**Background**

A contract packer lays flat pads on tables in its halls, by hand and over two shifts. It wants a six-axis collaborative robot arm with an electric vacuum gripper to take over the reaching and lifting while people keep working at the same table. The packer runs the machines itself and pays for their repairs. It needs 300 arms a year.

**Goals**

- Payload 6 kg at the tool face, the gripper's 1.62 kg included, at a reach of 1700 mm from the shoulder's axis.
- Turn the whole arm at 90°/s or more and the tool at 200°/s or more.
- Turn at the base by at least 300° each way, to serve tables all round.
- Return to a taught point within 0.2 mm.
- Stop on touching a person. People teach positions by leading the arm by hand, with the controls under that hand.
- A failed joint drive can be exchanged on site with hand tools.
- Price aim: 30,000 euros for arm and gripper, without the control cabinet.

**Constraints**

- The arm without gripper and floor fixing weighs at most 38 kg, so that two people can place it.
- It stands on concrete beside the table, within 350 x 350 mm of floor.
- Tool face to ISO 9409-1-50-4-M6: four M6 on a 50 mm circle, 31.5 mm recess, 63 mm register.
- Two eight-pole M8 sockets at the tool for later devices.
- Supply from the cabinet at 48 V DC, with a mean draw of 390 W in normal work.
- IP54, indoors, 5 to 40 °C, with cardboard dust and wet cleaning nearby.
- The arm's own leads must not hang where they can snag, and must last through two-shift work.
- Safety functions to category 3 of ISO 13849-1. If power fails, the arm must hold its load.

**Design reasoning**

**What the stretched arm asks of its joints**

The worst lasting case is the arm held level at 1700 mm. I budget 4 kg for the upper arm, 7 kg for the elbow with two drives, 2 kg for the forearm and 4.5 kg for the wrist. The shoulder then holds 9.81 x (6 x 1.70 + 4.5 x 1.58 + 2 x 1.2 + 7 x 0.845 + 4 x 0.4) = 267 N m. The elbow holds 9.81 x (6 x 0.855 + 4.5 x 0.734 + 2 x 0.36) = 90 N m, and the drive just beyond it brings that to an estimated 97. At the shoulder, that drive's extra 7 N m is offset by the upper arm's casting, which is counted at 0.4 m but lies close to the axis. A load centred 200 mm past the tool face asks 6 x 9.81 x 0.32 = 19 N m of the wrist.

**An arm that hangs on one side of its joints**

A fork at shoulder and elbow would keep the arm in one plane, but each fork needs a second bearing and a second cheek. I hang each link on one side of one stiff bearing. The upper arm runs 182 mm beside the base axis, and a pipe bend at the elbow brings the forearm back to 6 mm from the centre plane. The price is a twist in the upper arm. With the tool straight ahead, the 12.5 kg of forearm, wrist and load make it 12.5 x 9.81 x 0.176 m = 22 N m. A load held out sideways adds the wrist's 19 N m, and the sum of 41 N m is still small, 1.2 MPa of shear in the tube.

The lengths are 845 mm to the elbow, 734 to the wrist centre and 121 to the tool face, 1700 in all. The last three axes meet in one point, so position and direction can be solved separately. The fifth axis's drive must then lie beside that point, and the forearm swings out by 140 mm to carry it.

**Three drive sizes for six axes**

Planetary gears cost less than strain wave gears, but one arc minute of play is 0.5 mm at 1.7 m, and the brief allows 0.2. I use strain wave gears.

Six tailored drives would save some weight. Three sizes mean fewer spares and larger lots, which serves both the price and the repairs.

| Axes | Gear | Motor, lasting | Joint at 75 % efficiency, rounded down | Needed |
|---|---|---|---|---|
| 1, 2 | size 32, 160:1 | 2.35 N m | 281 N m (the gear's own limit) | 267 |
| 3 | size 25, 160:1 | 0.95 N m | 114 N m | 97 |
| 4, 5, 6 | size 20, 120:1 | 0.44 N m | 39 N m | 19 |

At 100:1 the shoulder motor would hold 267 / 100 = 2.7 N m, more than it can for good. At 160:1 it holds 1.7 N m and turns at 2670 rpm for 100°/s. The elbow reaches 150°/s at 4000 rpm and the wrist 225°/s at 4500.

Each output runs on a crossed roller bearing. Axis 4 gets a second row of rollers, because the forearm tilts it with up to an estimated 140 N m.

**Feeling a touch**

Motor current is free to measure, but a quarter of the torque is lost in the gear. At the shoulder that is 0.25 x 2.35 x 160 = 94 N m, or 55 N at the tool, enough to hide a push. So every joint has a torque sensor behind its gear: a 7075-T6 disc with four slotted spokes. Its rim takes the bearing's tilting load, so the spokes are spared it. Two gauge bridges, two output readers and two processors in each joint form the two safety channels.

Five buttons sit in the crown of the last wrist cap, where the guiding hand lies.

**When the brakes close**

Spring brakes of 4, 1.5 and 0.5 N m hold each joint without power. A closing shoulder brake sends 4 x 160 = 640 N m through the bolted faces. Eight M6 screws at about 10.8 kN on the gear's 40 mm circle hold 8 x 10.8 x 20 x 0.15 = 260 N m on bare metal. With a nickel-diamond friction shim, at 0.45, they hold 780. Such shims lie in all three faces between gear, hub and housing.

**Leads that turn with the joint**

The leads run inside, through bores of 22, 17 and 11 mm. In the shoulder 185 mm lies between the two grommets. A straight lead turned by 360° there would twist at 1950°/m, and the cores are rated for 360. I lay flat leads as open coils, one within the other. The power lead is 441 mm long in a 161 mm coil and twists by 360 x 0.161 / 0.441² = 298°/m.

**Castings, a tube and moulded covers**

Milling the shoulder housing from solid would start from a 14 kg block. Die casting needs costly tools for 300 a year, and steel cores can't be drawn from the curved forearm and bend. The price aim therefore points to cored sand castings in A356, treated to T6 and machined only where something seats. Housing walls are 4 to 5.5 mm. Where the forearm is 60 mm across with a 4 mm wall, 400 mm from the elbow, the held load gives about 43 N m / 9.2 cm³ = 5 MPa.

The straight part of the upper arm is cheaper as a length of 6061-T6 tube, 80 x 4 x 639 mm. A 60 mm tube would save 0.4 kg but bend 2.5 times as much.

Caps and collars are moulded in PC-ABS. Moulded NBR lip rings close the 1 mm gaps between links, and foam strips seal the caps. The main bought parts are gear sets, bearings, frameless motors, brakes, connectors and the gripper.

The arm stands on a 300 x 300 x 15 mm plate with anchors 230 mm apart. The 640 N m pulls two of them with 1.4 kN each.

**Building it, and taking a drive out**

Each drive is built and calibrated on the bench. Its leads are threaded through, its sensor is screwed to one link, and the other link's housing slides over it. Eight screws through the bulkhead follow from the cap's side, then the drive board and its cable bracket.

The forearm has no cap behind drive 4. That drive therefore gets its own ring first. The forearm's cables are plugged in, and the forearm slides over the ring and is clamped with six M5 screws.

An exchange runs backwards: cap (at axis 4 the forearm), plugs, board, bulkhead screws, housing, sensor screws.

**Check against the brief**

Three of the points below ask for things that the model that follows doesn't have yet: the gripper's cable inside the arm, a trestle, and a battery with a buzzer. They hold up the release.

- Payload and reach: the 1700 mm are met, but holding 6 kg there isn't shown, as 267 of 281 N m rests on budgeted masses. With the load's centre 200 mm past the tool face it is 267 + 6 x 9.81 x 0.2 = 279 N m, and at the elbow 97 + 12 = 109 of 114, so almost no reserve is left, and acceleration draws on the 350 N m peak. The links must be weighed before release; if they are too heavy, they must be lightened or these drives enlarged. With 6 kg in addition to the gripper the shoulder would hold about 295 N m, over its lasting torque.
- Speed: met by the motors' ratings. At full lasting torque, 650 W / 2.35 N m gives 99°/s at the base, for 90, and 200 W / 0.44 N m gives 217°/s at the tool, for 200.
- Base range: met by the joint, 360° each way; whether the gripper's loose cable follows that far is to be tested. There are no hard stops; the safety channels keep the limits.
- Return within 0.2 mm: to be tested.
- Stop on touch, category 3: laid out in two channels, to be tested; no performance level is worked out, and the release needs one.
- Leading by hand: controls met; the force it takes is to be tested.
- Drive exchange on site: met with hand tools, though the arm beyond the drive has to be lifted off. With the bulkhead screws out it can fall, 17.5 kg of it beyond the shoulder, so an adjustable trestle for 50 kg, still to be designed, comes with the arm, and the arm is strapped to it before the first screw is loosened. Changing one lead inside a joint also means unscrewing that drive.
- Mass: met, an estimated 34 of 38 kg.
- Floor space: met, 300 x 300 of 350 x 350 mm.
- Tool face and two M8 sockets: met, with four M6 on 50 mm, recess 31.5 and register 63.
- 48 V: met by the arm; the gripper takes 24 V from the cabinet through its own cable. Mean draw of 390 W: to be tested.
- IP54, stiff grease at 5 °C, and heat at 40 °C: to be tested.
- Own leads out of the way: met. Their life has to be proved on a rig.
- Gripper's cable out of people's way: missed. It is the weak spot: it is strapped to the forearm outside, hangs free from there to the floor, where it can snag, and limits the wrist to half a turn each way. It can also trip or catch people at the table, so the gripper must be fed through the arm, from a third outlet in the tool flange. Its 0.6 A at 24 V would bring the arm's control lead from 2.7 to 3.0 A before losses, all that the breaker allows, and the two M8 sockets can already take the whole 3 A of the flange's 24 V converter. A larger supply, leads through the joints that can carry it, the gripper's data line and a battery feed that can't hold the brakes open have to be worked out.
- Holding without power: met by the joints; the shoulder brake needs 267 / 160 = 1.7 of its 4 N m. How long the gripper keeps its vacuum without current is to be tested. After that the load would drop, perhaps on someone, so a 24 V battery in the cabinet runs the pump, and a buzzer calls for the load to be taken off; the wiring has neither so far. The battery feeds pump and buzzer alone, behind a diode, and so can't keep the brakes open. An hour at 0.6 A takes 0.6 Ah; the battery has 2 Ah, to allow for age. Once it is empty, a load that nobody has taken off still drops. This stays open: the packer must say whether someone is always there to take it off, or else the gripper needs a catch that holds without current. Whether the gripper pumps on while the arm's controller is down is to be tested.
- Price: not costed; castings and bought parts must be priced before release. Shared drives, sand castings, tube stock and the bought gripper serve it.

design.py (build123d, millimetres) builds the pieces and their assembly, and ends with product, the parts list, where each made piece names the folder of its shop programs. Its other words: bodies: what moves as one, the first standing still; joins: how the copies of a body hold; joints: a tree, each at 0 in the pose drawn; after: joints that move first; holds_by: the pair that keeps a setting, or hand, or load; couples: gears, screws, belts and cables; cables: drawn only; order: each copy with the way it comes from, and how far; show: about six seconds of the product at work; stands: false if it is held, hung or bolted down; mounted: what a wall, door or bench holds; yearly: how many are made in a year; spec: the ratings, loads, sizes and flows of such a product; drives: what moves each axis; tools: tool points with their payload. Part 1 of 3:

FILE: design.py
"""Six-axis collaborative arm, 6 kg payload and 1700 mm reach, with a bought vacuum gripper."""

from collections import defaultdict, namedtuple
from dataclasses import dataclass, replace
from functools import cache
from math import atan2, cos, degrees, hypot, radians, sin, tan

from build123d import *


# ---------------------------------------------------------------- axes and pose
SHOULDER_Z, UPPER_ARM, FOREARM, HAND = 152.5, 845, 734, 121
SIDE_STEP = 6  # wrist centre off the centre plane
TUBE_Y = 182  # upper arm beside axis 1
SWING = 140  # forearm's tip beside axis 4
SEAM_1, SEAM_2, SEAM_3, SEAM_4, SEAM_5, SEAM_6 = 45, 97, 102, 70, 80, 68  # housing mouths along their axes
LEAN, ELBOW, TWIST = 3, 81, 0
WRIST = 180 - LEAN - ELBOW
GAP = 1  # between two links, closed by a seal
SEAT = 4  # depth of the recess that centres a torque sensor
SLIP = 0.04  # play of a pilot
FIT = 0.03  # mean play of the fine-turned pilots that centre a gear, H6/g6: never under 0.01
GROUND_FIT = 0.01  # of the wave generator on its ground seat
LOOSE = 0.15  # play of a pilot in a casting
CLOCK_PLAY = 0.2  # of the two pins in a gear's toothed ring: its pilot alone centres it
TIGHT = 0.02  # interference of dowels; bearing rings take half
SQUEEZE = 0.2  # of rubber lips; foam strips and the button pad take twice as much
EDGE = 0.4  # lead-in chamfer of turned pieces

# ---------------------------------------------------------------- outer shapes
# A dome is (radius, depth below the crown) from the belly up; the crown is the chamfered step on it.
Dome = namedtuple("Dome", "curve crown")
SHOULDER_DOME = Dome(((78, 110), (76.5, 78), (71, 48), (62, 24), (51, 8)), ((47, 7), (42, 0)))
ELBOW_DOME = Dome(((60, 104), (59, 72), (55.5, 43), (49.5, 22), (42, 8)), ((39, 7), (34, 0)))
WRIST_DOME = Dome(((52, 96), (51, 66), (48, 41), (42, 21), (34, 8)), ((29, 7), (24, 0)))
COCKPIT_DOME = Dome(((52, 120), (51, 90), (47.5, 60), (42, 37), (35, 21)), ((32, 20), (29, 2), (27, 0)))

# A housing is a barrel along z from its mouth, with a branch along x at the height "fork".
# branch: rows (x, half size along the barrel, half size across it); seam: (x, depth below the crown) of the cap's edge;
# screws: for each pair of cap screws, their depth below the crown and how far round they stand, away from the branch.
Housing = namedtuple("Housing", "mouth length dome wall fork branch blend seam screws")
SHOULDER_SEAM = ((-90, 86), (90, 38))
SHOULDER = Housing(73, 237, SHOULDER_DOME, 5.5, SHOULDER_Z - SEAM_1, ((30, 77, 77), (63, 74.5, 74.5), (SEAM_2 - GAP, 73, 73)), 3, SHOULDER_SEAM, ((70, 0),))
ARM = Housing(73, 220, SHOULDER_DOME, 5.5, TUBE_Y - SEAM_2, ((30, 81, 77), (68, 76, 74), (104, 67, 67)), 3, SHOULDER_SEAM, SHOULDER.screws)
KNUCKLE = Housing(56, 182, ELBOW_DOME, 4.5, TUBE_Y - SEAM_3, ((24, 72, 60), (53, 63, 58), (82, 53, 53)), 3, ((-70, 78), (70, 24)), ((59, 0),))
WRIST_5 = Housing(49, 148, WRIST_DOME, 4, SWING - SEAM_5, ((0, 50, 50), (31, 48, 48), (62, 44, 44)), 3, ((-60, 78), (10, 72), (38, 37), (60, 28)), ((81, 0),))
WRIST_6 = Housing(45, 180, COCKPIT_DOME, 4, SEAM_6, ((23, 51, 51), (50, 50, 50), (SEAM_5 - GAP, 49, 49)), 3, ((-60, 104), (2, 98), (30, 58), (60, 48)), ((109, 38), (83, -24)))
CAP_WALL, CAP_GAP = 2.5, 0.8
CAP_BAND, BAND_RISE, CROWN_BLEND = 8, 0.4, 2.5  # the band along each cap's seam; the rounded edges of its crown
TUBE_D, TUBE_WALL = 80, 4
LOWER_COLLAR = ((67, 0), (66.7, 12), (48, 38))  # (radius, height)
UPPER_COLLAR = ((53, 0), (52.7, 11), (46, 27))
COLLAR_BLEND = 4
BEND_RADII = (KNUCKLE.mouth, 55.3, 54.2, 52.7, 51, 49.3, 48)  # every 15 degrees
# Forearm rows: (distance from the elbow, offset, diameter)
FOREARM_ROWS = ((SEAM_4, 0, 96), (105, 0, 99), (145, 0, 97), (195, 2, 87), (250, 12, 71), (320, 34, 62), (400, 66, 60),
                (480, 102, 60), (545, 128, 60), (595, SWING - 1, 62), (635, SWING, 72), (FOREARM - WRIST_5.branch[-1][0], SWING, 88))
FOREARM_WALL, BEND_WALL = 4, 4.5
TROUGH_DEPTH, TROUGH_WIDTHS = 2, (18, 26)  # finger trough of the wrist caps, at its foot and where it opens
BROW_DROP, BROW_SLOPE = 26, 0.3  # it opens into a step that starts this far below the crown's ledge and rises round the dome
BASE_R, BASE_FLOOR, LUG_PCD, LUG_R, LUG_H, PIN_PCD, INLET_Z, INLET_X = 83, 6, 186, 13, 12, 146, 19, 86
PLATE, PLATE_T, PLATE_CORNER, ANCHOR = 300, 15, 35, 115
FLANGE_D, FLANGE_BOSS, FLANGE_FLAT, SOCKET_Z = 88, 6, 39, -34
FLANGE_FACE = SEAM_6 - HAND
TRIM_Z, LIGHT_Z = -3, -10  # lower edges of trim ring and light ring

# ---------------------------------------------------------------- joints between the castings
STOCK = 2  # machining stock in cored bores
COLLAR_STEP, SPIGOT_D, SPIGOT_BORE, SPIGOT_L = 10, 73, 56, 36
TUBE_FROM = ARM.branch[-1][0] + COLLAR_STEP
TUBE_L = UPPER_ARM - TUBE_FROM - KNUCKLE.branch[-1][0] - COLLAR_STEP
TUBE_SCREWS = {ARM: (6, 14), KNUCKLE: (5, 8)}  # thread, distance from the tube's end
COLLARS = {ARM: LOWER_COLLAR, KNUCKLE: UPPER_COLLAR}
COLLAR_ANGLES = (8, 172)
# The bulkheads that take the arm's tilting moment run on through their branch as a web, with a window of this length before its bore.
WEBS = {SHOULDER: 102, ARM: 70, KNUCKLE: 64}
WEB_WINDOW, WEB_BLEND = 14, 4  # the window's width; the web's fillet into the walls
CREASE_SLOPE = (12, 10)  # run and drop of the wall behind their branch's lip
RING_D, RING_FROM, RING_TO, RING_WAIST = 86, 8, 66, (76, 22, 46)  # the sleeve that carries drive 4 in the forearm; its waist: diameter, from, to
RING_ROWS, RING_ANGLES, RING_PLAY = (15, 60), (225, 270, 315), 0.12  # all six screws pull one way, and so clamp both its lands to the bore
FLARE_PCD, FLARE_TILT, FLARE_GRIP, FLARE_PILOT, FLARE_BORE, FLUTE_D, FLUTE_L = 69, 20, 9, 57, 49, 9.2, 22
FLARE_PIN_AT = Vector(-38, 0, 0)
TONGUE, TONGUE_FROM, TONGUE_TO, RIB_FROM, RIB_T, TONGUE_LEAD = 6, -6, 23, 12, 1.4, 1.5  # cap tongues and their ribs, from the screw; lead-in of tongue and pad
IO_Z, IO_PCD, IO_D, FLANGE_FLOOR = -25, 59, 67, -39
KEY_BOSS_R, KEY_BOSS_ANGLES, KEY_DROP, KEY_BOARD_D = 19.5, (40, 138, 222, 320), 3.8, 49
KEY_SPOTS, SWITCH_H = ((2, 0), (-14, 0), (18.5, 0), (1, 18.5), (1, -18.5)), 2.5
PCB, POST, BRACKET_H = 1.6, 8, 9
PITCH = {2.5: 0.45, 3: 0.5, 4: 0.7, 5: 0.8, 6: 1, 8: 1.25}
CLEAR = {2.5: 2.7, 3: 3.4, 4: 4.5, 5: 5.5, 6: 6.6, 8: 9}
HEAD = {2.5: 4.5, 3: 5.5, 4: 7, 5: 8.5, 6: 10, 8: 13}

# ---------------------------------------------------------------- drive cartridges
# z runs from the housing's mouth toward the cap.
FRONT = -GAP - SEAT  # the torque sensor's outer face
BALL_W, SEAL_W, SPRING_W, PLUG_L, SHIELD_RIM = 7, 4, 1.5, 9, 1.5
LIP, LIP_ROOM = 2.5, 3  # length of the gear's pilots, and depth of their bores
RACE_SEAT, SPOKE_RELIEF, SENSOR_EDGE = 2, 0.3, 0.3  # the bearing's seat in the torque sensor; the spokes lie deeper; lead-in of seat and pilots
CORD, GLAND_DEPTH, GLAND_W = 1.5, 1.15, 2.2  # O-ring round the sensor's hub, ISO 3601-2
KEEPER_T, SNAP_PLAY = 2.5, 0.1  # the plate that fixes the motor's front bearing; a snap ring's groove is this much wider than the ring
SHIM = 0.15  # friction shims in the three bolted faces that the gear's torque passes
HUB_L, SET_SCREW_L = 5, 3  # hubs of wave generator and motor code ring
CODE_T, CODE_L, READ_GAP = 1.8, 6, 1.3  # code disc, output ring with its hub, and from their faces to the board: 0.4 over the chips
SETTING = 1  # each code ring can slide this far from its place, to be set to the board as built
LUG_ANGLES = [22.5 + 45 * k for k in range(8)]
HUB_ANGLES = [45 * k for k in range(8)]
RACE_ANGLES = [45 + 90 * k + side for k in range(4) for side in (-10, 10)]
TIE_ANGLES = [90 * k for k in range(4)]
MOUNT_ANGLES = [30 * k for k in range(12) if k % 3]
BRAKE_ANGLES, POST_ANGLES = ([first + 120 * k for k in range(3)] for first in (0, 90))
AMP_ANGLES, RING_PIN_ANGLES, SET_ANGLES = (45, 225), (15, 165), (0, 270)
LEAD_ANGLE, KEYS_ANGLE = 270, 245  # motor and brake leads with their notch in the bulkhead; the buttons' socket
POWER_D, CONTROL_D, LEAD_D = 3.5, 3.5, 1.6  # round leads: in the upper arm, and to the brakes
FLANGE_PLUGS, KEY_PLUG = {"control": 150, "light": 315}, (-8, -7)

# A lead that passes a joint is flat: its cores' diameter, and how many lie side by side.
# In the cable tube it is an open coil of this radius and number of turns, which winds and unwinds as the joint turns; the three coils lie one inside the other.
Ribbon, Coil = namedtuple("Ribbon", "d cores"), namedtuple("Coil", "ribbon r turns")
TRUNK, POWER, CONTROL, SENSOR = Ribbon(2, 8), Ribbon(1.2, 6), Ribbon(0.8, 6), Ribbon(0.5, 7)
LANES = {"power": 305, "control": 65, "sensor": 185}  # where each passes the grommets
COIL_ENTRY, RIBBON_BEND = 6, 4  # in core diameters: from a grommet to the coil along the axis, and the radius of the bends over a board

# The encoder board behind a motor: diameters of board, its hole, post circle, code rings and the readers' circle; width of a magnetic pole.
Stack = namedtuple("Stack", "name reader hole pcd code_d track_d pole")
ARM_STACK = Stack("arm", 65, 27, 57, 44.5, 36.7, 2)
WRIST_STACK = Stack("wrist", 54, 16, 46, 34.5, 27, 1.5)

# The drive board above it. Each socket has its radius, angle and mated height; without a height it lies flat and faces outward.
# With aside, it is a pair of small sockets that far to each side.
Socket = namedtuple("Socket", "r angle height aside", defaults=(0, 0))
Stage = namedtuple("Stage", "name d sockets")
SHOULDER_STAGE = Stage("shoulder", 100, {"bore power": Socket(37, 130, 21), "bore control": Socket(34, 175, 9), "sensor": Socket(21, 20, 7), "motor": Socket(41.5, LEAD_ANGLE, 20),
                                         "brake": Socket(43, 240, 7), "trunk": Socket(37, 52, 21), "side power": Socket(42, -14), "second power": Socket(42, 14), "side control": Socket(43, -41)})
ELBOW_STAGE = Stage("elbow", 80, {"bore power": Socket(26, 125, 12), "bore control": Socket(31, 175, 9), "sensor": Socket(19, 62, 7), "motor": Socket(33, LEAD_ANGLE, 17),
                                  "brake": Socket(34, 238, 7), "side power": Socket(31, -2), "second power": Socket(31, 38), "side control": Socket(32, -54)})
WRIST_STAGE = Stage("wrist", 66, {"bore power": Socket(22, 126, 12, 3.8), "bore control": Socket(25.5, 175, 9, 4.9), "sensor": Socket(14, 25, 7), "motor": Socket(26.5, LEAD_ANGLE),
                                  "brake": Socket(27, 235, 7), "side power": Socket(24, 3), "side control": Socket(25, 49)})


@dataclass(frozen=True)
class Drive:
    size: int  # of the strain wave gear
    ratio: int
    stack: Stack
    stage: Stage
    ring_d: float  # toothed ring, gear case and crossed roller bearing
    ring_pcd: float
    ring_w: float
    bolt: int
    tie: int  # the four screws that keep the cartridge together
    dowel: int
    case_w: float
    case_pilot: float
    cup_d: float
    race_bore: float
    race_pcd: float
    race_bolt: int
    race_split: float
    race_w: float
    sensor_d: float
    sensor_t: float
    lug_pcd: float
    lug: int
    throat: float  # bore of the link that the sensor is screwed to
    hub_d: float
    hub_pcd: float
    spoke_w: float
    slit_w: float
    amp_r: float
    flange_t: float
    bulkhead_t: float
    notch: float  # depth of the leads' way through the bulkhead, which is 2 wider than that
    stator_d: float
    stator_bore: float
    stator_l: float
    turns: float
    motor_d: float
    journal: float
    snap: tuple  # the SW snap ring for this journal: thickness, radial width, groove diameter
    seal_d: float
    shaft_bore: float
    flat: float
    tube_d: float
    tube_seal: tuple  # outer diameter, width
    bush_d: float
    brake_l: float
    brake_pcd: float
    coils: tuple  # of the power, control and sensor leads
    phase_d: float  # a core of the motor's lead
    screws: tuple  # lengths: lug, hub, race, tie, mount
    motor: str
    brake: str
    grams: tuple  # stator core, winding, rotor, brake magnet
    torque: tuple  # N m: lasting (motor x ratio x 0.75, or the gear's own limit if lower) and the controller's peak
    second_row: float = 0  # what a second row of rollers adds to the bearing; all behind it moves back by as much

    label = property(lambda d: f"{d.size} long" if d.second_row else f"{d.size}")
    sensor_back = property(lambda d: FRONT + d.sensor_t)
    race_front = property(lambda d: d.sensor_back - RACE_SEAT)
    race_z = property(lambda d: d.sensor_back + 1)
    case_z = property(lambda d: d.race_z + d.race_w + d.second_row)
    hub_back = property(lambda d: d.case_z - 6)
    ring_z = property(lambda d: d.case_z + d.case_w)
    flange_z = property(lambda d: d.ring_z + d.ring_w)
    bulkhead_z = property(lambda d: d.flange_z + d.flange_t)
    flange_front = property(lambda d: d.flange_z + SHIM)
    flange_back = property(lambda d: d.bulkhead_z - SHIM)
    bulkhead_back = property(lambda d: d.bulkhead_z + d.bulkhead_t)
    tie_seat = property(lambda d: d.flange_back - d.tie - 0.3)
    seal_z = property(lambda d: d.flange_z - LIP)
    cam_z = property(lambda d: d.ring_z + 1)
    cam_back = property(lambda d: d.seal_z - 1)
    nose_z = property(lambda d: d.cam_z - HUB_L)
    tube_seal_z = property(lambda d: d.nose_z - 1 - d.tube_seal[1])
    ball_z = property(lambda d: d.seal_z + SEAL_W + 2)
    floor_z = property(lambda d: d.ball_z + BALL_W)
    stator_z = property(lambda d: d.floor_z + KEEPER_T + 1 + d.turns)
    plug_z = property(lambda d: d.stator_z + d.stator_l + d.turns + 2)
    lead_z = property(lambda d: d.plug_z - 4)
    brake_z = property(lambda d: d.plug_z + PLUG_L + SHIELD_RIM)
    brake_back = property(lambda d: d.brake_z + d.brake_l)
    reader_z = property(lambda d: d.brake_back + POST)
    motor_code_z = property(lambda d: d.reader_z - READ_GAP - CODE_T)
    shaft_end = property(lambda d: d.motor_code_z - SETTING)
    code_z = property(lambda d: d.reader_z + PCB + READ_GAP)
    board_z = property(lambda d: d.reader_z + PCB + POST)
    board_top = property(lambda d: d.board_z + PCB)
    grommet_z = property(lambda d: d.board_top + BRACKET_H - GROMMET_L)
    coil = property(lambda d: dict(zip(LANES, d.coils)))
    ball_d = property(lambda d: d.journal + 12)
    end_d = property(lambda d: d.journal - 1)
    rotor_bore = property(lambda d: d.journal + 2)
    pilot = property(lambda d: d.motor_d + 1)
    hub_bolt = property(lambda d: d.bolt + 1)
    tube_seat = property(lambda d: d.tube_d - 1)
    tube_bore = property(lambda d: d.tube_d - 3)


LARGE = Drive(size=32, ratio=160, stack=ARM_STACK, stage=SHOULDER_STAGE, ring_d=110, ring_pcd=100, ring_w=18, bolt=5, tie=4, dowel=4, case_w=17, case_pilot=90, cup_d=82,
              race_bore=62, race_pcd=72, race_bolt=5, race_split=85, race_w=16, sensor_d=138, sensor_t=14, lug_pcd=124, lug=6, throat=108, hub_d=52, hub_pcd=40,
              spoke_w=16, slit_w=4.4, amp_r=46, flange_t=8, bulkhead_t=10, notch=12, stator_d=85, stator_bore=55, stator_l=42, turns=5, motor_d=90,
              journal=35, snap=(1.5, 2.3, 34), seal_d=42, shaft_bore=26.5, flat=1, tube_d=25, tube_seal=(32, 4), bush_d=28, brake_l=22, brake_pcd=74, phase_d=2.2,
              coils=(Coil(TRUNK, 8.4, 8), Coil(CONTROL, 5.2, 13), Coil(SENSOR, 3.4, 20)),
              screws=(25, 35, 25, 45, 60), motor="48 V 650 W 2.35 Nm, peak 7 Nm", brake="48 V 4 Nm", grams=(710, 300, 390, 620), torque=(281, 350))
MEDIUM = Drive(size=25, ratio=160, stack=ARM_STACK, stage=ELBOW_STAGE, ring_d=85, ring_pcd=75, ring_w=14, bolt=4, tie=3, dowel=4, case_w=12, case_pilot=68, cup_d=63,
               race_bore=47, race_pcd=56, race_bolt=4, race_split=65, race_w=13, sensor_d=104, sensor_t=11, lug_pcd=95, lug=5, throat=82, hub_d=40, hub_pcd=30,
               spoke_w=13, slit_w=3.4, amp_r=35, flange_t=7, bulkhead_t=8, notch=10, stator_d=60, stator_bore=40, stator_l=34, turns=4, motor_d=66,
               journal=30, snap=(1.5, 2.3, 29), seal_d=37, shaft_bore=21.5, flat=1, tube_d=20, tube_seal=(26, 4), bush_d=23, brake_l=16, brake_pcd=52, phase_d=1.6,
               coils=(Coil(POWER, 6.5, 6), Coil(CONTROL, 4.3, 9), Coil(SENSOR, 2.8, 14)),
               screws=(20, 25, 20, 35, 50), motor="48 V 400 W 0.95 Nm, peak 2.9 Nm", brake="48 V 1.5 Nm", grams=(280, 135, 105, 200), torque=(114, 160))
SMALL = Drive(size=20, ratio=120, stack=WRIST_STACK, stage=WRIST_STAGE, ring_d=70, ring_pcd=62, ring_w=12, bolt=3, tie=3, dowel=3, case_w=10.5, case_pilot=56, cup_d=51,
              race_bore=38, race_pcd=45, race_bolt=3, race_split=53, race_w=11, sensor_d=83, sensor_t=8, lug_pcd=76.5, lug=3, throat=68, hub_d=32, hub_pcd=23.5,
              spoke_w=10, slit_w=3.4, amp_r=28.5, flange_t=6, bulkhead_t=6, notch=7, stator_d=50, stator_bore=33, stator_l=22, turns=3, motor_d=55,
              journal=20, snap=(1.2, 1.75, 19.2), seal_d=26, shaft_bore=15, flat=0.6, tube_d=14, tube_seal=(20, 3), bush_d=16, brake_l=14, brake_pcd=42, phase_d=1.2,
              coils=(Coil(POWER, 4.3, 13), Coil(CONTROL, 2.8, 20), Coil(SENSOR, 1.9, 29)),
              screws=(14, 20, 16, 30, 40), motor="48 V 200 W 0.44 Nm, peak 1.3 Nm", brake="48 V 0.5 Nm", grams=(120, 65, 67, 130), torque=(39, 50))
ROLL = replace(SMALL, second_row=5, race_bolt=4, screws=(14, 25, 16, 30, 40))  # axis 4 carries the forearm's tilting moment, 140 N m at most
DRIVES = {1: LARGE, 2: LARGE, 3: MEDIUM, 4: ROLL, 5: SMALL, 6: SMALL}
HOLDS = {SHOULDER: LARGE, ARM: LARGE, KNUCKLE: MEDIUM, WRIST_5: SMALL, WRIST_6: SMALL}
BRAKE_GRIP, DOWEL_L, RING_PIN_L, GROMMET_L = 11, 10, 16, 5
BUSH_L, BUSH_PRESS, BUSH_PLAY = 6, 0.08, 0.12  # tail bush, ISO 3547: its press in the shaft, and its play on the tube once it is pressed in
SEAL_ROOM = 3  # a housing's mouth is bored this much over its sensor, for the joint seal
SEAL_T, SEAL_FOOT, SEAL_LIFT = 0.9, 1.6, 0.6  # joint seals: wall, bonded length, and the room under the lip
TUBE_EDGE, TUBE_CONE = 0.15, 15  # chamfer of cable tubes and code rings; degrees of the cone that opens the tube seal

# ---------------------------------------------------------------- bought gripper; z from the flange face toward the work
CHANGER_D, CHANGER_H, PIVOT, PIVOT_R, FINGER_L = 71, 14, 54, 19, 100
HOOD_Z, STAR_Z, PUMP_Z, CUP_Z, CUP_H = 20, 47, 66, 92, 25
CUP_SPOTS, CENTRE_CUP, GRIPPER_SOCKET = (38, 69, FINGER_L), 18, (0, -51, STAR_Z + 2)
STRAP_ROW, STRAP_W, STRAP_T = 8, 16, 2

X, Y, Z = Vector(1, 0, 0), Vector(0, 1, 0), Vector(0, 0, 1)
UP = (Align.CENTER, Align.CENTER, Align.MIN)


# ================================================================ sketches and holes that the pieces share
def frame(origin, z, x=None):
    return Location(Plane(origin, x_dir=x, z_dir=z))


def polar(r, angle, z=0):
    return Vector(r * cos(radians(angle)), r * sin(radians(angle)), z)


def circle_of(pcd, angles, z=0):
    return [polar(pcd / 2, a, z) for a in angles]


# A turned piece: (diameter, z where it starts) outside and inside, and the z where it ends.
Steps = namedtuple("Steps", "outer inner end")


def contour(steps, edge=EDGE):
    """(radius, z) round the half section, every outer corner chamfered."""
    def side(rows):
        ends = [z for _, z in rows[1:]] + [steps.end]
        return [Vector(d / 2, z) for (d, start), end in zip(rows, ends) for z in (start, end)]
    corners, points = side(steps.outer) + side(steps.inner)[::-1], []
    for before, at, after in zip(corners[-1:] + corners, corners, corners[1:] + corners[:1]):
        a, b = at - before, after - at
        c = min(edge, 0.4 * a.length, 0.4 * b.length)
        points += [at - a.normalized() * c, at + b.normalized() * c] if c and at.X and a.cross(b).Z > 0 else [at]
    return [(p.X, p.Y) for p in points]


def section(points):
    with BuildSketch(Plane.XZ) as half:
        with BuildLine():
            Polyline(*points, close=True)
        make_face()
    return half.sketch


def ring_section(outer, inner, start, end, edge=0):
    return section(contour(Steps([(outer, start)], [(inner, start)], end), edge))


# A hole: drilled d x depth; tapped or reamed to that size over length; sink: a 90 degree countersink.
Drilling = namedtuple("Drilling", "at along d depth tap length sink ream flat pitch", defaults=(0, 0, 0, 0, False, 0))


def tapped(at, along, m, thread, pitch=0):
    pitch = pitch or PITCH[m]
    return Drilling(at, along, round(m - pitch, 2), thread + 2.5 * pitch, m, thread, pitch=pitch)


def reamed(at, along, d, depth):
    return Drilling(at, along, round(d) - 0.2, depth + 0.7, length=depth, ream=d)


def moved(holes, place):
    turn = Location((0, 0, 0), place.orientation)
    return [h._replace(at=(place * Pos(h.at)).position, along=(turn * Pos(h.along)).position) for h in holes]


def cutters(holes):
    solids = []
    for h in holes:
        r, sized = h.d / 2, (h.tap or h.ream) / 2
        wall = [(sized, -0.6), (sized, h.length), (r, h.length)] if sized else [(r, -0.6)]
        if h.sink:
            wall = [(h.sink / 2 + 0.6, -0.6), (r, h.sink / 2 - r)]
        with BuildPart() as cutter:
            revolve(section([(0, -0.6), *wall, (r, h.depth), (0, h.depth)]), Axis.Z)
        solids.append(frame(h.at, h.along) * cutter.part)
    return solids


def threads(holes):
    return [{"male": False, "d": h.tap, "pitch": h.pitch, "from": h.at, "to": h.at + h.along * h.length} for h in holes if h.tap]


def d_bore(d, z, play=SLIP):
    """The motor shaft's end with its driving flat."""
    with BuildSketch(Plane.XY.offset(z)) as bore:
        Circle((d.end_d + play) / 2)
        with Locations((d.end_d - d.flat + 0.02, 0)):
            Rectangle(d.end_d, d.end_d, mode=Mode.SUBTRACT)
    return bore.sketch


def seat_holes(d, dowels=(0,)):
    """In the link that a torque sensor is screwed to."""
    depth = d.screws[0] - d.sensor_t + 1.5 * PITCH[d.lug]
    return ([tapped(p, -Z, d.lug, depth) for p in circle_of(d.lug_pcd, LUG_ANGLES, FRONT)]
            + [reamed(p, -Z, d.dowel - TIGHT, DOWEL_L / 2) for p in circle_of(d.lug_pcd, dowels, FRONT)])


def seat_depth(d):
    return SEAT + d.screws[0] - d.sensor_t + 5 * PITCH[d.lug] + 2


def ring_pin_holes(d, z, length, play=0.05):
    """For the two pins that clock toothed ring, motor flange and bulkhead to each other."""
    return [reamed(p, Z, d.dowel + play, length + 1) for p in circle_of(d.ring_pcd, RING_PIN_ANGLES, z)]


def lead_notch(d, z):
    """Lets a bulkhead pass over the motor's and the brake's leads."""
    with BuildSketch(Plane.XY.offset(z)) as notch:
        with Locations(polar(d.pilot / 2 - 0.2, LEAD_ANGLE)):
            SlotOverall(2 * d.notch, d.notch + 2, rotation=LEAD_ANGLE)
    return notch.sketch


def bulkhead_holes(d):
    return ([Drilling(p, Z, CLEAR[d.bolt], d.bulkhead_t + 1) for p in circle_of(d.ring_pcd, MOUNT_ANGLES, d.bulkhead_z)]
            + ring_pin_holes(d, d.bulkhead_z, d.bulkhead_t))


# ================================================================ drive cartridge: made pieces
def sensor_steps(d):
    """Disc, hub, and the pilot of the flexspline."""
    return Steps([(d.sensor_d - LOOSE, FRONT), (d.hub_d - 0.2, d.sensor_back), (d.tube_d + 2 - FIT, d.hub_back - SHIM)], [(d.tube_seat + SLIP, FRONT)], d.hub_back + LIP)


def race_seat(d):
    """(radius, z) from the lead-in to the floor of the seat that centres the sensor on the bearing's inner ring."""
    r = (d.race_split - 1 + FIT) / 2
    return [(r + SENSOR_EDGE, d.sensor_back), (r, d.sensor_back - SENSOR_EDGE), (r, d.race_front)]


def hub_groove(d):
    """The O-ring's groove: floor diameter, from and to."""
    return d.hub_d - 2 * GLAND_DEPTH, d.sensor_back + 1.5, d.sensor_back + 1.5 + GLAND_W


def sensor_windows(d):
    """Four L-shaped slots that free the slotted spokes; between them the rim keeps four broad lobes for the bearing."""
    rim, hub, beside = d.throat / 2 - 1, d.hub_d / 2, d.spoke_w + 2 * d.slit_w + 1
    with BuildSketch() as lobes:
        Circle(rim + 3)
        Circle(hub + d.slit_w, mode=Mode.SUBTRACT)
        for turn in (0, 90):
            Rectangle(2 * d.throat, beside, rotation=turn, mode=Mode.SUBTRACT)
    with BuildSketch(Plane.XY.offset(FRONT)) as windows:
        Circle(rim)
        Circle(hub, mode=Mode.SUBTRACT)
        for turn in (0, 90):
            Rectangle(d.throat, d.spoke_w, rotation=turn, mode=Mode.SUBTRACT)
        add(lobes.sketch, mode=Mode.SUBTRACT)
        fillet(windows.vertices(), d.slit_w / 2)
        with PolarLocations((rim + hub) / 2, 4):
            SlotOverall(0.6 * (rim - hub), d.slit_w)
    return windows.sketch


def spoke_reliefs(d):
    """The spokes' backs are sunk, so that they touch neither the bearing's face nor its rim."""
    with BuildSketch() as bands:
        for turn in (0, 90):
            Rectangle(d.throat, d.spoke_w + 2 * d.slit_w, rotation=turn)
    with BuildSketch(Plane.XY.offset(d.race_front - SPOKE_RELIEF)) as reliefs:
        Circle(d.race_split / 2 + 1)
        Circle(d.race_bore / 2 - 1, mode=Mode.SUBTRACT)
        add(bands.sketch, mode=Mode.INTERSECT)
        fillet(reliefs.vertices(), 3)
    return reliefs.sketch


def sensor_holes(d):
    through = d.sensor_t + 1
    return ([Drilling(p, Z, CLEAR[d.lug], through) for p in circle_of(d.lug_pcd, LUG_ANGLES, FRONT)]
            + [Drilling(p, Z, CLEAR[d.race_bolt], through) for p in circle_of(d.race_pcd, RACE_ANGLES, FRONT)]
            + [Drilling(p, Z, CLEAR[d.hub_bolt], d.hub_back - FRONT + 1) for p in circle_of(d.hub_pcd, HUB_ANGLES, FRONT)]
            + [reamed(p, Z, d.dowel + 0.05, through) for p in circle_of(d.lug_pcd, (0, 180), FRONT)]
            + [tapped(p, Z, 2.5, 9 if d.size == SMALL.size else 6) for p in circle_of(2 * d.amp_r, AMP_ANGLES, FRONT)])


def make_torque_sensor(d):
    hub = sensor_steps(d).outer[1][0] / 2
    with BuildPart() as sensor:
        revolve(section(contour(sensor_steps(d), SENSOR_EDGE)), Axis.Z)
        revolve(section([*race_seat(d), (hub, d.race_front), (hub, d.sensor_back)]), Axis.Z, mode=Mode.SUBTRACT)
        extrude(spoke_reliefs(d), RACE_SEAT + SPOKE_RELIEF, mode=Mode.SUBTRACT)
        revolve(ring_section(d.hub_d, *hub_groove(d)), Axis.Z, mode=Mode.SUBTRACT)
        extrude(sensor_windows(d), d.sensor_t, mode=Mode.SUBTRACT)
        add(cutters(sensor_holes(d)), mode=Mode.SUBTRACT)
    return sensor.part


def gear_case_steps(d):
    spigot = d.case_pilot - FIT
    return Steps([(spigot, d.case_z - LIP), (d.ring_d, d.case_z), (spigot, d.ring_z)], [(d.race_split, d.case_z - LIP)], d.ring_z + LIP)


def ring_holes(d, z, length):
    return [Drilling(p, Z, CLEAR[d.bolt], length + 1) for p in circle_of(d.ring_pcd, sorted(MOUNT_ANGLES + TIE_ANGLES), z)]


def make_gear_case(d):
    with BuildPart() as case:
        revolve(section(contour(gear_case_steps(d))), Axis.Z)
        add(cutters(ring_holes(d, d.case_z, d.case_w)), mode=Mode.SUBTRACT)
    return case.part


def motor_housing_steps(d):
    """The front bearing stands 0.04 proud of its seat, so that the keeper clamps it."""
    return Steps([(d.case_pilot - FIT, d.seal_z), (d.ring_d, d.flange_front), (d.pilot - LOOSE, d.flange_back), (d.motor_d, d.bulkhead_back)],
                 [(d.seal_d, d.seal_z), (d.seal_d - 1.5, d.seal_z + SEAL_W), (d.ball_d - TIGHT / 2, d.ball_z), (d.stator_d - 2, d.floor_z - 0.04), (d.stator_d + SLIP, d.stator_z)],
                 d.plug_z + PLUG_L)


def motor_flange_holes(d):
    through = d.flange_t + 1
    return ([Drilling(p, Z, CLEAR[d.bolt], through) for p in circle_of(d.ring_pcd, MOUNT_ANGLES, d.flange_z)]
            + [Drilling(p, Z, CLEAR[d.tie], through) for p in circle_of(d.ring_pcd, TIE_ANGLES, d.flange_z)]
            + ring_pin_holes(d, d.flange_z, d.flange_t, -TIGHT))


def tie_counterbores(d):
    return [Drilling(p, -Z, HEAD[d.tie] + 0.5, d.flange_back - d.tie_seat, flat=True) for p in circle_of(d.ring_pcd, TIE_ANGLES, d.flange_back)]


def keeper_spots(d, z):
    return circle_of(d.ball_d + 7, BRAKE_ANGLES, z)


def motor_floor_holes(d):
    return [tapped(p, -Z, 2.5, 5.5) for p in keeper_spots(d, d.floor_z)]


def motor_wall_holes(d):
    """For the end shield's screws, and for the motor's lead, which is sleeved and potted in its hole."""
    r = d.motor_d / 2
    return ([Drilling(polar(r, a, d.plug_z + PLUG_L / 2), polar(-1, a), CLEAR[3], 4, sink=7.2) for a in POST_ANGLES]
            + [Drilling(polar(r, LEAD_ANGLE, d.lead_z), polar(-1, LEAD_ANGLE), 7 if d is LARGE else 5, 4)])


def make_motor_housing(d):
    with BuildPart() as housing:
        revolve(section(contour(motor_housing_steps(d))), Axis.Z)
        add(cutters(motor_flange_holes(d) + motor_floor_holes(d) + motor_wall_holes(d)), mode=Mode.SUBTRACT)
        add(cutters(tie_counterbores(d)), mode=Mode.SUBTRACT)
    return housing.part


def keeper_steps(d):
    return Steps([(d.ball_d + 15, 0)], [(d.ball_d - 3.5, 0)], KEEPER_T)


def keeper_holes(d):
    return [Drilling(p, -Z, 2.9, KEEPER_T + 1, sink=5.6) for p in keeper_spots(d, KEEPER_T)]


def make_bearing_keeper(d):
    """Holds the motor's front bearing against the wave generator's thrust."""
    with BuildPart() as keeper:
        revolve(section(contour(keeper_steps(d), 0)), Axis.Z)
        add(cutters(keeper_holes(d)), mode=Mode.SUBTRACT)
    return keeper.part


def end_shield_steps(d):
    return Steps([(d.stator_d, d.plug_z), (d.motor_d, d.plug_z + PLUG_L)], [(d.ball_d + 0.02, d.plug_z), (d.journal + 6, d.plug_z + BALL_W + SPRING_W)], d.brake_z)


def shield_face_holes(d):
    return [tapped(p, -Z, 3, 6) for p in circle_of(d.brake_pcd, BRAKE_ANGLES, d.brake_z)]


def shield_rim_holes(d):
    return [tapped(polar(d.stator_d / 2, a, d.plug_z + PLUG_L / 2), polar(-1, a), 3, 6) for a in POST_ANGLES]


def make_end_shield(d):
    with BuildPart() as shield:
        revolve(section(contour(end_shield_steps(d))), Axis.Z)
        add(cutters(shield_face_holes(d) + shield_rim_holes(d)), mode=Mode.SUBTRACT)
    return shield.part


def motor_shaft_steps(d):
    return Steps([(d.end_d, d.nose_z), (d.journal + TIGHT / 2, d.cam_back + EDGE), (d.journal + 3.6, d.floor_z), (d.rotor_bore - SLIP, d.stator_z),
                  (d.journal + TIGHT / 2, d.plug_z), (d.end_d, d.plug_z + BALL_W + 0.5)],
                 [(d.shaft_bore, d.nose_z), (d.bush_d, d.shaft_end - BUSH_L)], d.shaft_end)


def shaft_flats(d):
    """From and to: under the wave generator, and under brake disc and code ring."""
    return (d.nose_z, d.cam_back), (d.brake_z, d.shaft_end)


def snap_groove(d):
    """Floor diameter, from and to."""
    thickness, _, floor = d.snap
    return floor, d.ball_z - thickness - SNAP_PLAY, d.ball_z


def make_motor_shaft(d):
    with BuildPart() as shaft:
        revolve(section(contour(motor_shaft_steps(d))), Axis.Z)
        revolve(ring_section(d.journal + 1, *snap_groove(d)), Axis.Z, mode=Mode.SUBTRACT)
        for start, end in shaft_flats(d):
            with Locations((d.end_d - d.flat, 0, start)):
                Box(d.end_d, d.end_d, end - start, align=UP, mode=Mode.SUBTRACT)
    return shaft.part


def cable_tube_steps(d):
    """Its front shoulder stops on the torque sensor; the output code ring slides on its rear seat."""
    return Steps([(d.tube_seat, FRONT), (d.tube_d, d.hub_back + LIP), (d.tube_seat, d.code_z - 2 * SETTING)], [(d.tube_bore, FRONT)], d.code_z + CODE_L)


def tube_cone(d):
    """(radius, z) of the lead-in for tube seal and tail bush: from the rear seat, which the seal's lip clears, to beyond the tube's outside."""
    (seat, z), rise = cable_tube_steps(d).outer[-1], (d.tube_d - d.tube_seat) / 2 + TUBE_EDGE
    return [(seat / 2, z), (seat / 2 + rise, z - rise / tan(radians(TUBE_CONE)))]


def make_cable_tube(d):
    foot, top = tube_cone(d)
    with BuildPart() as tube:
        revolve(section(contour(cable_tube_steps(d), TUBE_EDGE)), Axis.Z)
        revolve(section([foot, top, (top[0], foot[1])]), Axis.Z, mode=Mode.SUBTRACT)
    return tube.part


# A round board: diameter, cable hole, screw places and their hole size, and the places of its sockets' pegs.
Board = namedtuple("Board", "d hole screws screw_d pegs", defaults=((),))
PEG_D, PEG_OUT, PEG_SIDE = 3, 2.33, 8.02  # from the middle of a Mega-Fit socket
FLANGE_BOARD = Board(IO_D, 12, circle_of(IO_PCD, (90, 210, 330)), CLEAR[2.5])
KEY_BOARD = Board(KEY_BOARD_D, 0, circle_of(2 * KEY_BOSS_R, KEY_BOSS_ANGLES), 2.4)


def amplifier_board(d):
    return Board(2 * d.amp_r + 8, d.tube_d + 2, circle_of(2 * d.amp_r, AMP_ANGLES), CLEAR[2.5])


def reader_board(s):
    return Board(s.reader, s.hole, circle_of(s.pcd, POST_ANGLES), CLEAR[2.5])


def drive_board(d):
    pegged = [d.stage.sockets[name] for name in ("bore power", "trunk")] if d is LARGE else []
    pegs = [polar(s.r + PEG_OUT, s.angle) + polar(side, s.angle + 90) for s in pegged for side in (-PEG_SIDE, PEG_SIDE)]
    return Board(d.stage.d, d.tube_seat + 1, circle_of(d.stack.pcd, POST_ANGLES), CLEAR[2.5], pegs)


def make_board(b):
    with BuildPart() as board:
        with BuildSketch():
            Circle(b.d / 2)
            if b.hole:
                Circle(b.hole / 2, mode=Mode.SUBTRACT)
            with Locations(*b.screws):
                Circle(b.screw_d / 2, mode=Mode.SUBTRACT)
            for peg in b.pegs:
                with Locations(peg):
                    Circle(PEG_D / 2, mode=Mode.SUBTRACT)
        extrude(amount=PCB)
    return board.part


def make_cable_bracket(d):
    """A ring on three legs, for the grommet that grips the harness on the housing's side."""
    pcd = d.stack.pcd
    with BuildPart() as bracket:
        with BuildSketch(Plane.XY.offset(BRACKET_H - 2)):
            with PolarLocations((pcd + d.tube_bore + 2) / 4, 3, POST_ANGLES[0]):
                Rectangle((pcd - d.tube_bore - 2) / 2, 5)
        extrude(amount=2)
        revolve(ring_section(d.tube_bore + 5, d.tube_bore, BRACKET_H - GROMMET_L, BRACKET_H, EDGE), Axis.Z)
        with Locations(*circle_of(pcd, POST_ANGLES)):
            Cylinder(3, BRACKET_H, align=UP)
            Cylinder(1.45, BRACKET_H, align=UP, mode=Mode.SUBTRACT)
    return bracket.part


def joint_seal_section(d):
    """A foot on the torque sensor's rim, and a long free lip that bends in the housing's bore whatever the width of the gap. Its nose leads it in, and the wedge
    before its edge is filled with PTFE grease. It presses 0.02 N/mm, so that even dry it drags under 0.4 % of the joint's rated torque."""
    seat, tip = (d.sensor_d - LOOSE) / 2, (d.sensor_d + SEAL_ROOM) / 2 + 1.5 * SQUEEZE
    under, root, end = seat + SEAL_LIFT, SEAL_FOOT - GAP, SEAT - 0.2
    return [(seat, -GAP), (seat + SEAL_T, -GAP), (seat + SEAL_T, root - 0.1), (tip, end - 0.8), (under + SEAL_T, end), (under, end), (under, (root + end) / 2), (seat, root)]


def make_joint_seal(d):
    with BuildPart() as seal:
        revolve(section(joint_seal_section(d)), Axis.Z)
    return seal.part


# ================================================================ drive cartridge: bought units
def make_ring(outer, inner, width, edge=0):
    """Bearing rings, bushes, washers and flat seals."""
    with BuildPart() as ring:
        revolve(ring_section(outer, inner, 0, width, edge), Axis.Z)
    return ring.part


def ball_track(d):
    r = d.journal / 2 + 1.9
    return [(r, 0), (r, 2), (r + 1, BALL_W / 2), (r, BALL_W - 2), (r, BALL_W)]


def make_ball_inner(d):
    r = d.journal / 2
    with BuildPart() as ring:
        revolve(section([(r, EDGE), (r + EDGE, 0), *ball_track(d), (r + EDGE, BALL_W), (r, BALL_W - EDGE)]), Axis.Z)
    return ring.part


def make_ball_outer(d):
    with BuildPart() as ring:
        revolve(ring_section(d.ball_d, d.journal, 0, BALL_W, EDGE), Axis.Z)
        revolve(section([(0, 0), *[(r + 0.03, z) for r, z in ball_track(d)], (0, BALL_W)]), Axis.Z, mode=Mode.SUBTRACT)
    return ring.part


def make_wave_spring(d):
    return make_ring(d.ball_d - 0.3, d.ball_d - 5, SPRING_W, EDGE)


def make_tail_bush(d):
    """Drawn free: the press closes its bore by as much as it squeezes the outside. On the anodised tube, 50 K warmer, 0.06 of play is left."""
    return make_ring(d.bush_d + BUSH_PRESS, d.tube_d + BUSH_PRESS + BUSH_PLAY, BUSH_L, 0.3)


def make_snap_ring(d):
    thickness, width, floor = d.snap
    with BuildPart() as ring:
        revolve(ring_section(floor + 2 * width, floor, 0, thickness), Axis.Z, 340)
    return ring.part


def make_shim(outer, inner, holes, opening=0):
    """Steel foil with diamond grains in a nickel coat, which bite into both faces: friction 0.45 at least."""
    with BuildPart() as shim:
        with BuildSketch():
            Circle(outer / 2 - EDGE)
            Circle(inner / 2 + 0.2, mode=Mode.SUBTRACT)
            if opening:
                Rectangle(outer, opening, rotation=LEAD_ANGLE, align=(Align.MIN, Align.CENTER), mode=Mode.SUBTRACT)
        extrude(amount=SHIM)
        add(cutters(holes), mode=Mode.SUBTRACT)
    return shim.part


def make_hub_shim(d):
    return make_shim(d.hub_d, d.tube_d + 2, [Drilling(p, Z, CLEAR[d.hub_bolt], 1) for p in circle_of(d.hub_pcd, HUB_ANGLES)])


def flange_shim_holes(d):
    return ring_holes(d, 0, SHIM) + ring_pin_holes(d, 0, SHIM, LOOSE)


def make_spline_shim(d):
    return make_shim(d.ring_d, d.case_pilot, flange_shim_holes(d))

def make_bulkhead_shim(d):
    """Open where it passes the motor's and the brake's leads."""
    return make_shim(d.ring_d, d.pilot, flange_shim_holes(d), d.notch + 2)


def lane(d, core):
    return polar(d.coil[core].r, LANES[core])


def make_grommet(d):
    """Slit to its three curved slots, which grip the ends of the coiled leads; the slits are left out"""
    with BuildPart() as grommet:
        revolve(section(contour(Steps([(d.tube_bore + 2 * SQUEEZE, 0)], [(0, 0)], GROMMET_L))), Axis.Z)
        with BuildSketch():
            for core, (ribbon, r, _) in d.coil.items():
                spread = degrees((ribbon.cores - 1) * ribbon.d / r)
                with BuildLine(mode=Mode.PRIVATE):
                    middle = CenterArc((0, 0), r, LANES[core] - spread / 2, spread)
                SlotArc(middle, ribbon.d)
        extrude(amount=GROMMET_L, mode=Mode.SUBTRACT)
    return grommet.part


def set_screw_holes(hub_d, bore, z):
    return [tapped(polar(hub_d / 2, a, z), polar(-1, a), 3, (hub_d - bore) / 2 + 1.5) for a in SET_ANGLES]


def output_code_holes(d):
    return set_screw_holes(d.tube_seat + 6, d.tube_seat, (CODE_T + CODE_L) / 2)


def make_output_code_ring(d):
    """Its tracks face the encoder board from above, as those of the motor's ring do from below."""
    with BuildPart() as ring:
        revolve(section(contour(Steps([(d.stack.code_d, 0), (d.tube_seat + 6, CODE_T)], [(d.tube_seat + SLIP, 0)], CODE_L), TUBE_EDGE)), Axis.Z)
        add(cutters(output_code_holes(d)), mode=Mode.SUBTRACT)
    return ring.part


def roller_rows(d):
    first = d.race_z + (d.race_w - LIP_ROOM) / 2
    return sorted({first, first + d.second_row})


def inner_race_holes(d):
    return [tapped(p, Z, d.race_bolt, d.race_w + 0.5)._replace(depth=d.race_w + 1) for p in circle_of(d.race_pcd, RACE_ANGLES, d.race_front)]


def make_inner_race(d):
    """A land in its bore, behind a lead-in cone, closes the gland of the hub's O-ring."""
    r, bore, land, back = d.race_split / 2 - 0.5, d.race_bore / 2, d.hub_d / 2, d.case_z - 1
    _, start, end = hub_groove(d)
    vees = [p for z in roller_rows(d) for p in ((r, z - 2), (r + 2, z), (r, z + 2))]
    with BuildPart() as race:
        revolve(section([(bore, d.race_front), (r - EDGE, d.race_front), (r, d.race_front + EDGE), *vees, (r, back), (bore, back),
                         (bore, end + 0.5), (land, end + 0.5), (land, start - 0.2), (land + 0.5, start - 1.5)]), Axis.Z)
        add(cutters(inner_race_holes(d)), mode=Mode.SUBTRACT)
    return race.part


def outer_race_holes(d):
    return [tapped(p, -Z, m, d.case_z - d.race_z) for m, angles in ((d.bolt, MOUNT_ANGLES), (d.tie, TIE_ANGLES)) for p in circle_of(d.ring_pcd, angles, d.case_z)]


def make_outer_race(d):
    r = d.race_split / 2 - 0.46
    with BuildPart() as race:
        revolve(section(contour(Steps([(d.ring_d, d.race_z)], [(2 * r, d.race_z), (d.case_pilot, d.case_z - LIP_ROOM)], d.case_z))), Axis.Z)
        for z in roller_rows(d):
            revolve(section([(r - 0.2, z - 2.2), (r + 2, z), (r - 0.2, z + 2.2)]), Axis.Z, mode=Mode.SUBTRACT)
        add(cutters(outer_race_holes(d)), mode=Mode.SUBTRACT)
    return race.part


def make_circular_spline(d):
    bores = [(d.case_pilot, d.ring_z), (d.cup_d + 0.2, d.ring_z + LIP_ROOM), (d.case_pilot, d.flange_z - LIP_ROOM)]
    with BuildPart() as ring:
        revolve(section(contour(Steps([(d.ring_d, d.ring_z)], bores, d.flange_z))), Axis.Z)
        add(cutters(ring_holes(d, d.ring_z, d.ring_w) + ring_pin_holes(d, d.ring_z, d.ring_w, CLOCK_PLAY)), mode=Mode.SUBTRACT)
    return ring.part


def boss_t(d):
    return d.screws[1] - (d.hub_back - FRONT) + 1


def flexspline_holes(d):
    return [tapped(p, Z, d.hub_bolt, boss_t(d)) for p in circle_of(d.hub_pcd, HUB_ANGLES, d.hub_back)]


def make_flexspline(d):
    bore, boss, cup, floor, top = d.tube_d / 2 + 1, d.hub_d / 2, d.cup_d / 2, d.case_z - 0.4, d.hub_back + boss_t(d)
    with BuildPart() as flexspline:
        revolve(section([(bore, d.hub_back), (boss, d.hub_back), (boss, floor), (cup, floor), (cup, d.cam_back), (cup - 0.7, d.cam_back),
                         (cup - 0.7, floor + 0.7), (boss, floor + 0.7), (boss, top), (bore, top)]), Axis.Z)
        add(cutters(flexspline_holes(d)), mode=Mode.SUBTRACT)
    return flexspline.part


def cam_holes(d):
    return set_screw_holes(d.end_d + 7, d.end_d, d.cam_z - HUB_L / 2)


def make_wave_generator(d):
    """Its hub takes two set screws, and the seal that runs on the cable tube."""
    outer, (seal_d, seal_w) = d.cup_d - 1.5, d.tube_seal
    steps = Steps([(seal_d + 3, d.tube_seal_z), (d.end_d + 7, d.nose_z - 1), (outer, d.cam_z)], [(seal_d, d.tube_seal_z), (seal_d - 3, d.tube_seal_z + seal_w)], d.cam_back)
    with BuildPart() as cam:
        revolve(section(contour(steps)), Axis.Z)
        for z in (d.cam_z, d.cam_back - 1):  # the flexible bearing's ball track
            revolve(ring_section(0.94 * outer, 0.78 * outer, z, z + 1), Axis.Z, mode=Mode.SUBTRACT)
        extrude(d_bore(d, d.nose_z - 0.2, GROUND_FIT), d.ring_w + HUB_L, mode=Mode.SUBTRACT)
        add(cutters(cam_holes(d)), mode=Mode.SUBTRACT)
    return cam.part


def stator_slots(d):
    depth = (d.stator_d - d.stator_bore) / 2
    with BuildSketch(Plane.XY.offset(d.stator_z)) as slots:
        with PolarLocations(d.stator_bore / 2 + 0.42 * depth, 12):
            Rectangle(0.55 * depth, 0.16 * d.stator_bore)
    return slots.sketch


def make_stator_core(d):
    with BuildPart() as core:
        revolve(ring_section(d.stator_d, d.stator_bore, d.stator_z, d.stator_z + d.stator_l, 0.3), Axis.Z)
        extrude(stator_slots(d), d.stator_l, mode=Mode.SUBTRACT)
    return core.part


def make_stator_winding(d):
    with BuildPart() as winding:
        extrude(stator_slots(d), d.stator_l)
        for z in (d.stator_z - d.turns, d.stator_z + d.stator_l):
            revolve(ring_section(d.stator_d - 3, d.stator_bore + 1, z, z + d.turns, 0.8), Axis.Z)
    return winding.part


def make_rotor(d):
    with BuildPart() as rotor:
        revolve(ring_section(d.stator_bore - 1, d.rotor_bore, d.stator_z, d.stator_z + d.stator_l, EDGE), Axis.Z)
        with BuildSketch(Plane.XY.offset(d.stator_z)):
            with PolarLocations(d.stator_bore / 2 - 0.5, 10):  # gaps between the magnets
                Rectangle(3, 1.2)
        extrude(amount=d.stator_l, mode=Mode.SUBTRACT)
    return rotor.part


def brake_holes(d):
    return [tapped(p, -Z, 2.5, 6) for p in circle_of(d.stack.pcd, POST_ANGLES, d.brake_l)]


def make_brake_magnet(d):
    """End plate, three spacers and the coil body with its springs."""
    with BuildPart() as magnet:
        revolve(ring_section(d.motor_d - 1, d.end_d + 7, 0, 1.5), Axis.Z)
        with Locations(*circle_of(d.brake_pcd, BRAKE_ANGLES)):
            Cylinder(2.7, 7, align=UP)
        revolve(ring_section(d.motor_d - 1, d.end_d + 7, 6, d.brake_l, EDGE), Axis.Z)
        with Locations(*circle_of(d.brake_pcd, BRAKE_ANGLES, d.brake_l)):
            CounterBoreHole(CLEAR[3] / 2, 3, d.brake_l - BRAKE_GRIP)
        add(cutters(brake_holes(d)), mode=Mode.SUBTRACT)
    return magnet.part


def make_brake_armature(d):
    with BuildPart() as armature:
        revolve(ring_section(d.motor_d - 1, d.end_d + 7, 4, 6), Axis.Z)
        with Locations(*circle_of(d.brake_pcd, BRAKE_ANGLES)):
            Hole(2.75)
    return armature.part


def make_brake_disc(d):
    with BuildPart() as disc:
        revolve(section(contour(Steps([(d.end_d + 5, 0), (d.brake_pcd - 6.5, 1.6), (d.end_d + 5, 3.9)], [(0, 0)], 8), 0)), Axis.Z)
        extrude(d_bore(d, 0), 8, mode=Mode.SUBTRACT)
    return disc.part


def motor_code_holes(d):
    return set_screw_holes(d.end_d + 6, d.end_d, -(HUB_L + SETTING) / 2)


def make_motor_code_ring(d):
    """Its disc, from z = 0, stands clear of the shaft's end."""
    hub = HUB_L + SETTING
    with BuildPart() as ring:
        revolve(section(contour(Steps([(d.end_d + 6, -hub), (d.stack.code_d, 0)], [(d.shaft_bore, -hub)], CODE_T), TUBE_EDGE)), Axis.Z)
        extrude(d_bore(d, -hub, SLIP / 2), hub, mode=Mode.SUBTRACT)
        add(cutters(motor_code_holes(d)), mode=Mode.SUBTRACT)
    return ring.part


def make_lip_seal(shaft, outer, width):
    r, lip, back = outer / 2 + SQUEEZE / 2, shaft / 2 - SQUEEZE, width - 1
    with BuildPart() as seal:
        revolve(section([(r, 0), (r, width - EDGE), (r - EDGE, width), (lip + 0.6, width), (lip, 1.2), (lip, 0.8), (lip + 0.7, 0.8), (lip + 1.2, back), (r - 1, back), (r - 1, 0)]), Axis.Z)
    return seal.part


def make_hub_o_ring(d):
    """Between the sensor's hub and the bearing's inner ring; it keeps the gear's grease off the gauges."""
    floor, start, end = hub_groove(d)
    with BuildPart() as ring:
        with Locations((0, 0, (start + end) / 2)):
            Torus((d.hub_d + floor) / 4, CORD / 2)
    return ring.part


# ================================================================ standard parts
def make_screw(kind, d, length):
    """ISO 4762 cap, ISO 7380 button, ISO 10642 countersunk, or a pan head for plastics."""
    r = d / 2
    if kind == "ISO4762":
        head = [(r, 0), (HEAD[d] / 2, 0), (HEAD[d] / 2, 0.9 * d), (0.45 * HEAD[d], d)]
    elif kind == "ISO10642":
        head = [(r, -0.62 * d), (1.12 * d, 0)]
    elif kind == "ISO7380":
        head = [(r, 0), (0.9 * d, 0), (0.8 * d, 0.25 * d), (0.4 * d, 0.55 * d)]
    else:
        head = [(r, 0), (0.95 * d, 0), (0.95 * d, 0.48 * d), (0.62 * d, 0.83 * d)]
    top = head[-1][1]
    with BuildPart() as screw:
        revolve(section([(0, -length), (0.8 * r, -length), (r, 0.1 * d - length), *head, (0, top)]), Axis.Z)
        with BuildSketch(Plane.XY.offset(top)):
            RegularPolygon((0.4 if kind == "ISO4762" else 0.31) * d, 6, major_radius=False)
        extrude(amount=-0.45 * d, mode=Mode.SUBTRACT)
    return screw.part


def make_set_screw():
    """ISO 4026 M3."""
    with BuildPart() as screw:
        revolve(ring_section(3, 0, -SET_SCREW_L, 0, EDGE), Axis.Z)
        with BuildSketch():
            RegularPolygon(0.75, 6, major_radius=False)
        extrude(amount=-1.2, mode=Mode.SUBTRACT)
    return screw.part


def make_post():
    """Hexagon spacer M2.5, stud below and thread above."""
    with BuildPart() as post:
        with BuildSketch():
            RegularPolygon(2.25, 6, major_radius=False)
        extrude(amount=POST)
        revolve(ring_section(2.5, 0, -5, 0), Axis.Z)
        revolve(ring_section(2.5, 0, 1.5, POST), Axis.Z, mode=Mode.SUBTRACT)
    return post.part


def make_connector(thread, stud, hexagon, barrel_d, length, poles):
    """A round panel socket, its thread toward -z."""
    with BuildPart() as socket:
        with BuildSketch():
            RegularPolygon(hexagon / 2, 6, major_radius=False)
        extrude(amount=3)
        revolve(section(contour(Steps([(barrel_d, 1)], [(0, 1), (barrel_d - 2, length - 2)], length), 0.3)), Axis.Z)
        revolve(ring_section(thread, 0, -stud, 1, 0.3), Axis.Z)
        with BuildSketch(Plane.XY.offset(length - 2)):
            with PolarLocations(0.26 * barrel_d, poles):
                Circle(0.05 * barrel_d)
        extrude(amount=-4, mode=Mode.SUBTRACT)
    return socket.part


DUST_CAP_THREAD = Drilling(Vector(0, 0, 0), Z, 7, 6.2, 8, 6, pitch=1)


def make_dust_cap():
    with BuildPart() as cap:
        revolve(ring_section(11.5, 0, 0, 7.5, 0.6), Axis.Z)
        with PolarLocations(6, 16):
            Cylinder(0.6, 7.5, align=UP, mode=Mode.SUBTRACT)
        add(cutters([DUST_CAP_THREAD]), mode=Mode.SUBTRACT)
    return cap.part


# ================================================================ housings and caps
def barrel_curve(h, inset=0):
    """(radius, z) of a barrel from its mouth to its crown, or of the face that lies inset under it."""
    dome = [Vector(r, h.length - depth) for r, depth in h.dome.curve]
    points = [Vector(h.mouth, 0), Vector((h.mouth + 3 * dome[0].X) / 4, dome[0].Y / 2), *dome]
    runs = [(b - a).normalized() for a, b in zip(points[:1] + points, points[1:] + points[-1:])]
    return [(p.X - inset * t.Y, p.Y + inset * t.X * (k > 0)) for k, (p, t) in enumerate(zip(points, runs))]


def barrel_radius(h, z):
    curve = Edge.make_spline([Vector(r, 0, height) for r, height in barrel_curve(h)])
    return min(curve.positions([k / 400 for k in range(401)]), key=lambda p: abs(p.Z - z)).X


@cache
def barrel(h, inset=0, blend=0):
    curve = barrel_curve(h, inset)
    crown = [(r - 0.9 * inset, h.length - depth - 0.6 * inset) for r, depth in h.dome.crown[:-1]] + [(h.dome.crown[-1][0] - 0.5 * inset, h.length - inset)]
    with BuildPart() as body:
        with BuildSketch(Plane.XZ) as half:
            with BuildLine():
                Spline(*[(-r, z) for r, z in curve])
                Polyline(*[(-r, z) for r, z in (curve[-1], *crown, (0, h.length - inset), (0, 0), curve[0])])
            make_face()
            if blend:
                fillet(half.vertices().filter_by(lambda v: v.X < -1 and v.Y > 1), blend)
        revolve(axis=Axis.Z)
    return body.part


def branch_plane(h, x):
    return Plane((x, 0, h.fork), x_dir=Z, z_dir=X)


def branch(h, rows):
    with BuildPart() as body:
        for x, along, across in rows:
            with BuildSketch(branch_plane(h, x)):
                Ellipse(along, across)
        loft()
    return body.part


@cache
def skin(h):
    """Barrel and branch with the blend between them."""
    with BuildPart() as cone:
        add(branch(h, h.branch))
        if h.branch[0][0]:  # the branch stands proud of the barrel with a rounded lip
            fillet(cone.faces().sort_by(Axis.X)[0].edges(), 6)
    with BuildPart() as body:
        add(barrel(h))
        add(cone.part)
        shell = body.faces().filter_by(GeomType.REVOLUTION).sort_by(SortBy.AREA)[-1]
        fillet([e for e in shell.edges() if e.geom_type != GeomType.CIRCLE and e.center().X > 0], h.blend)
    return body.part


def seam_side(h, lift=0):
    """Side view of all that lies above the cap's seam."""
    line = [(x, h.length - depth + lift) for x, depth in h.seam]
    with BuildSketch(Plane.XZ) as side:
        Polygon(*line, (line[-1][0], h.length + 10), (line[0][0], h.length + 10), align=None)
        if len(line) > 2:
            fillet(side.vertices().filter_by(lambda v: abs(v.X) < line[-1][0] - 1), 14)
    return side.sketch


@cache
def flanks(h):
    """For each cap screw: the turn of +y onto it, its height, the housing's outer radius there, and the face that the cap's tongue lies on."""
    return [(Rot(0, 0, a), z, round(barrel_radius(h, z), 1), round(barrel_radius(h, z + 12) - h.wall - 0.8, 1))
            for z, sweep in ((h.length - depth, sweep) for depth, sweep in h.screws) for a in (sweep, 180 - sweep)]


def tongue_pad(z, face):
    with BuildPart() as pad:
        with BuildSketch(Plane.YZ):
            Polygon((face, z - 7), (face + 10, z - 7), (face + 10, z + 8), (face + TONGUE_LEAD, z + 8), (face, z + 3.5), align=None)
        extrude(amount=TONGUE, both=True)
    return pad.part


def branch_bore(h):
    return SPIGOT_BORE if h in COLLARS else FLARE_BORE if h is WRIST_5 else HOLDS[h].throat
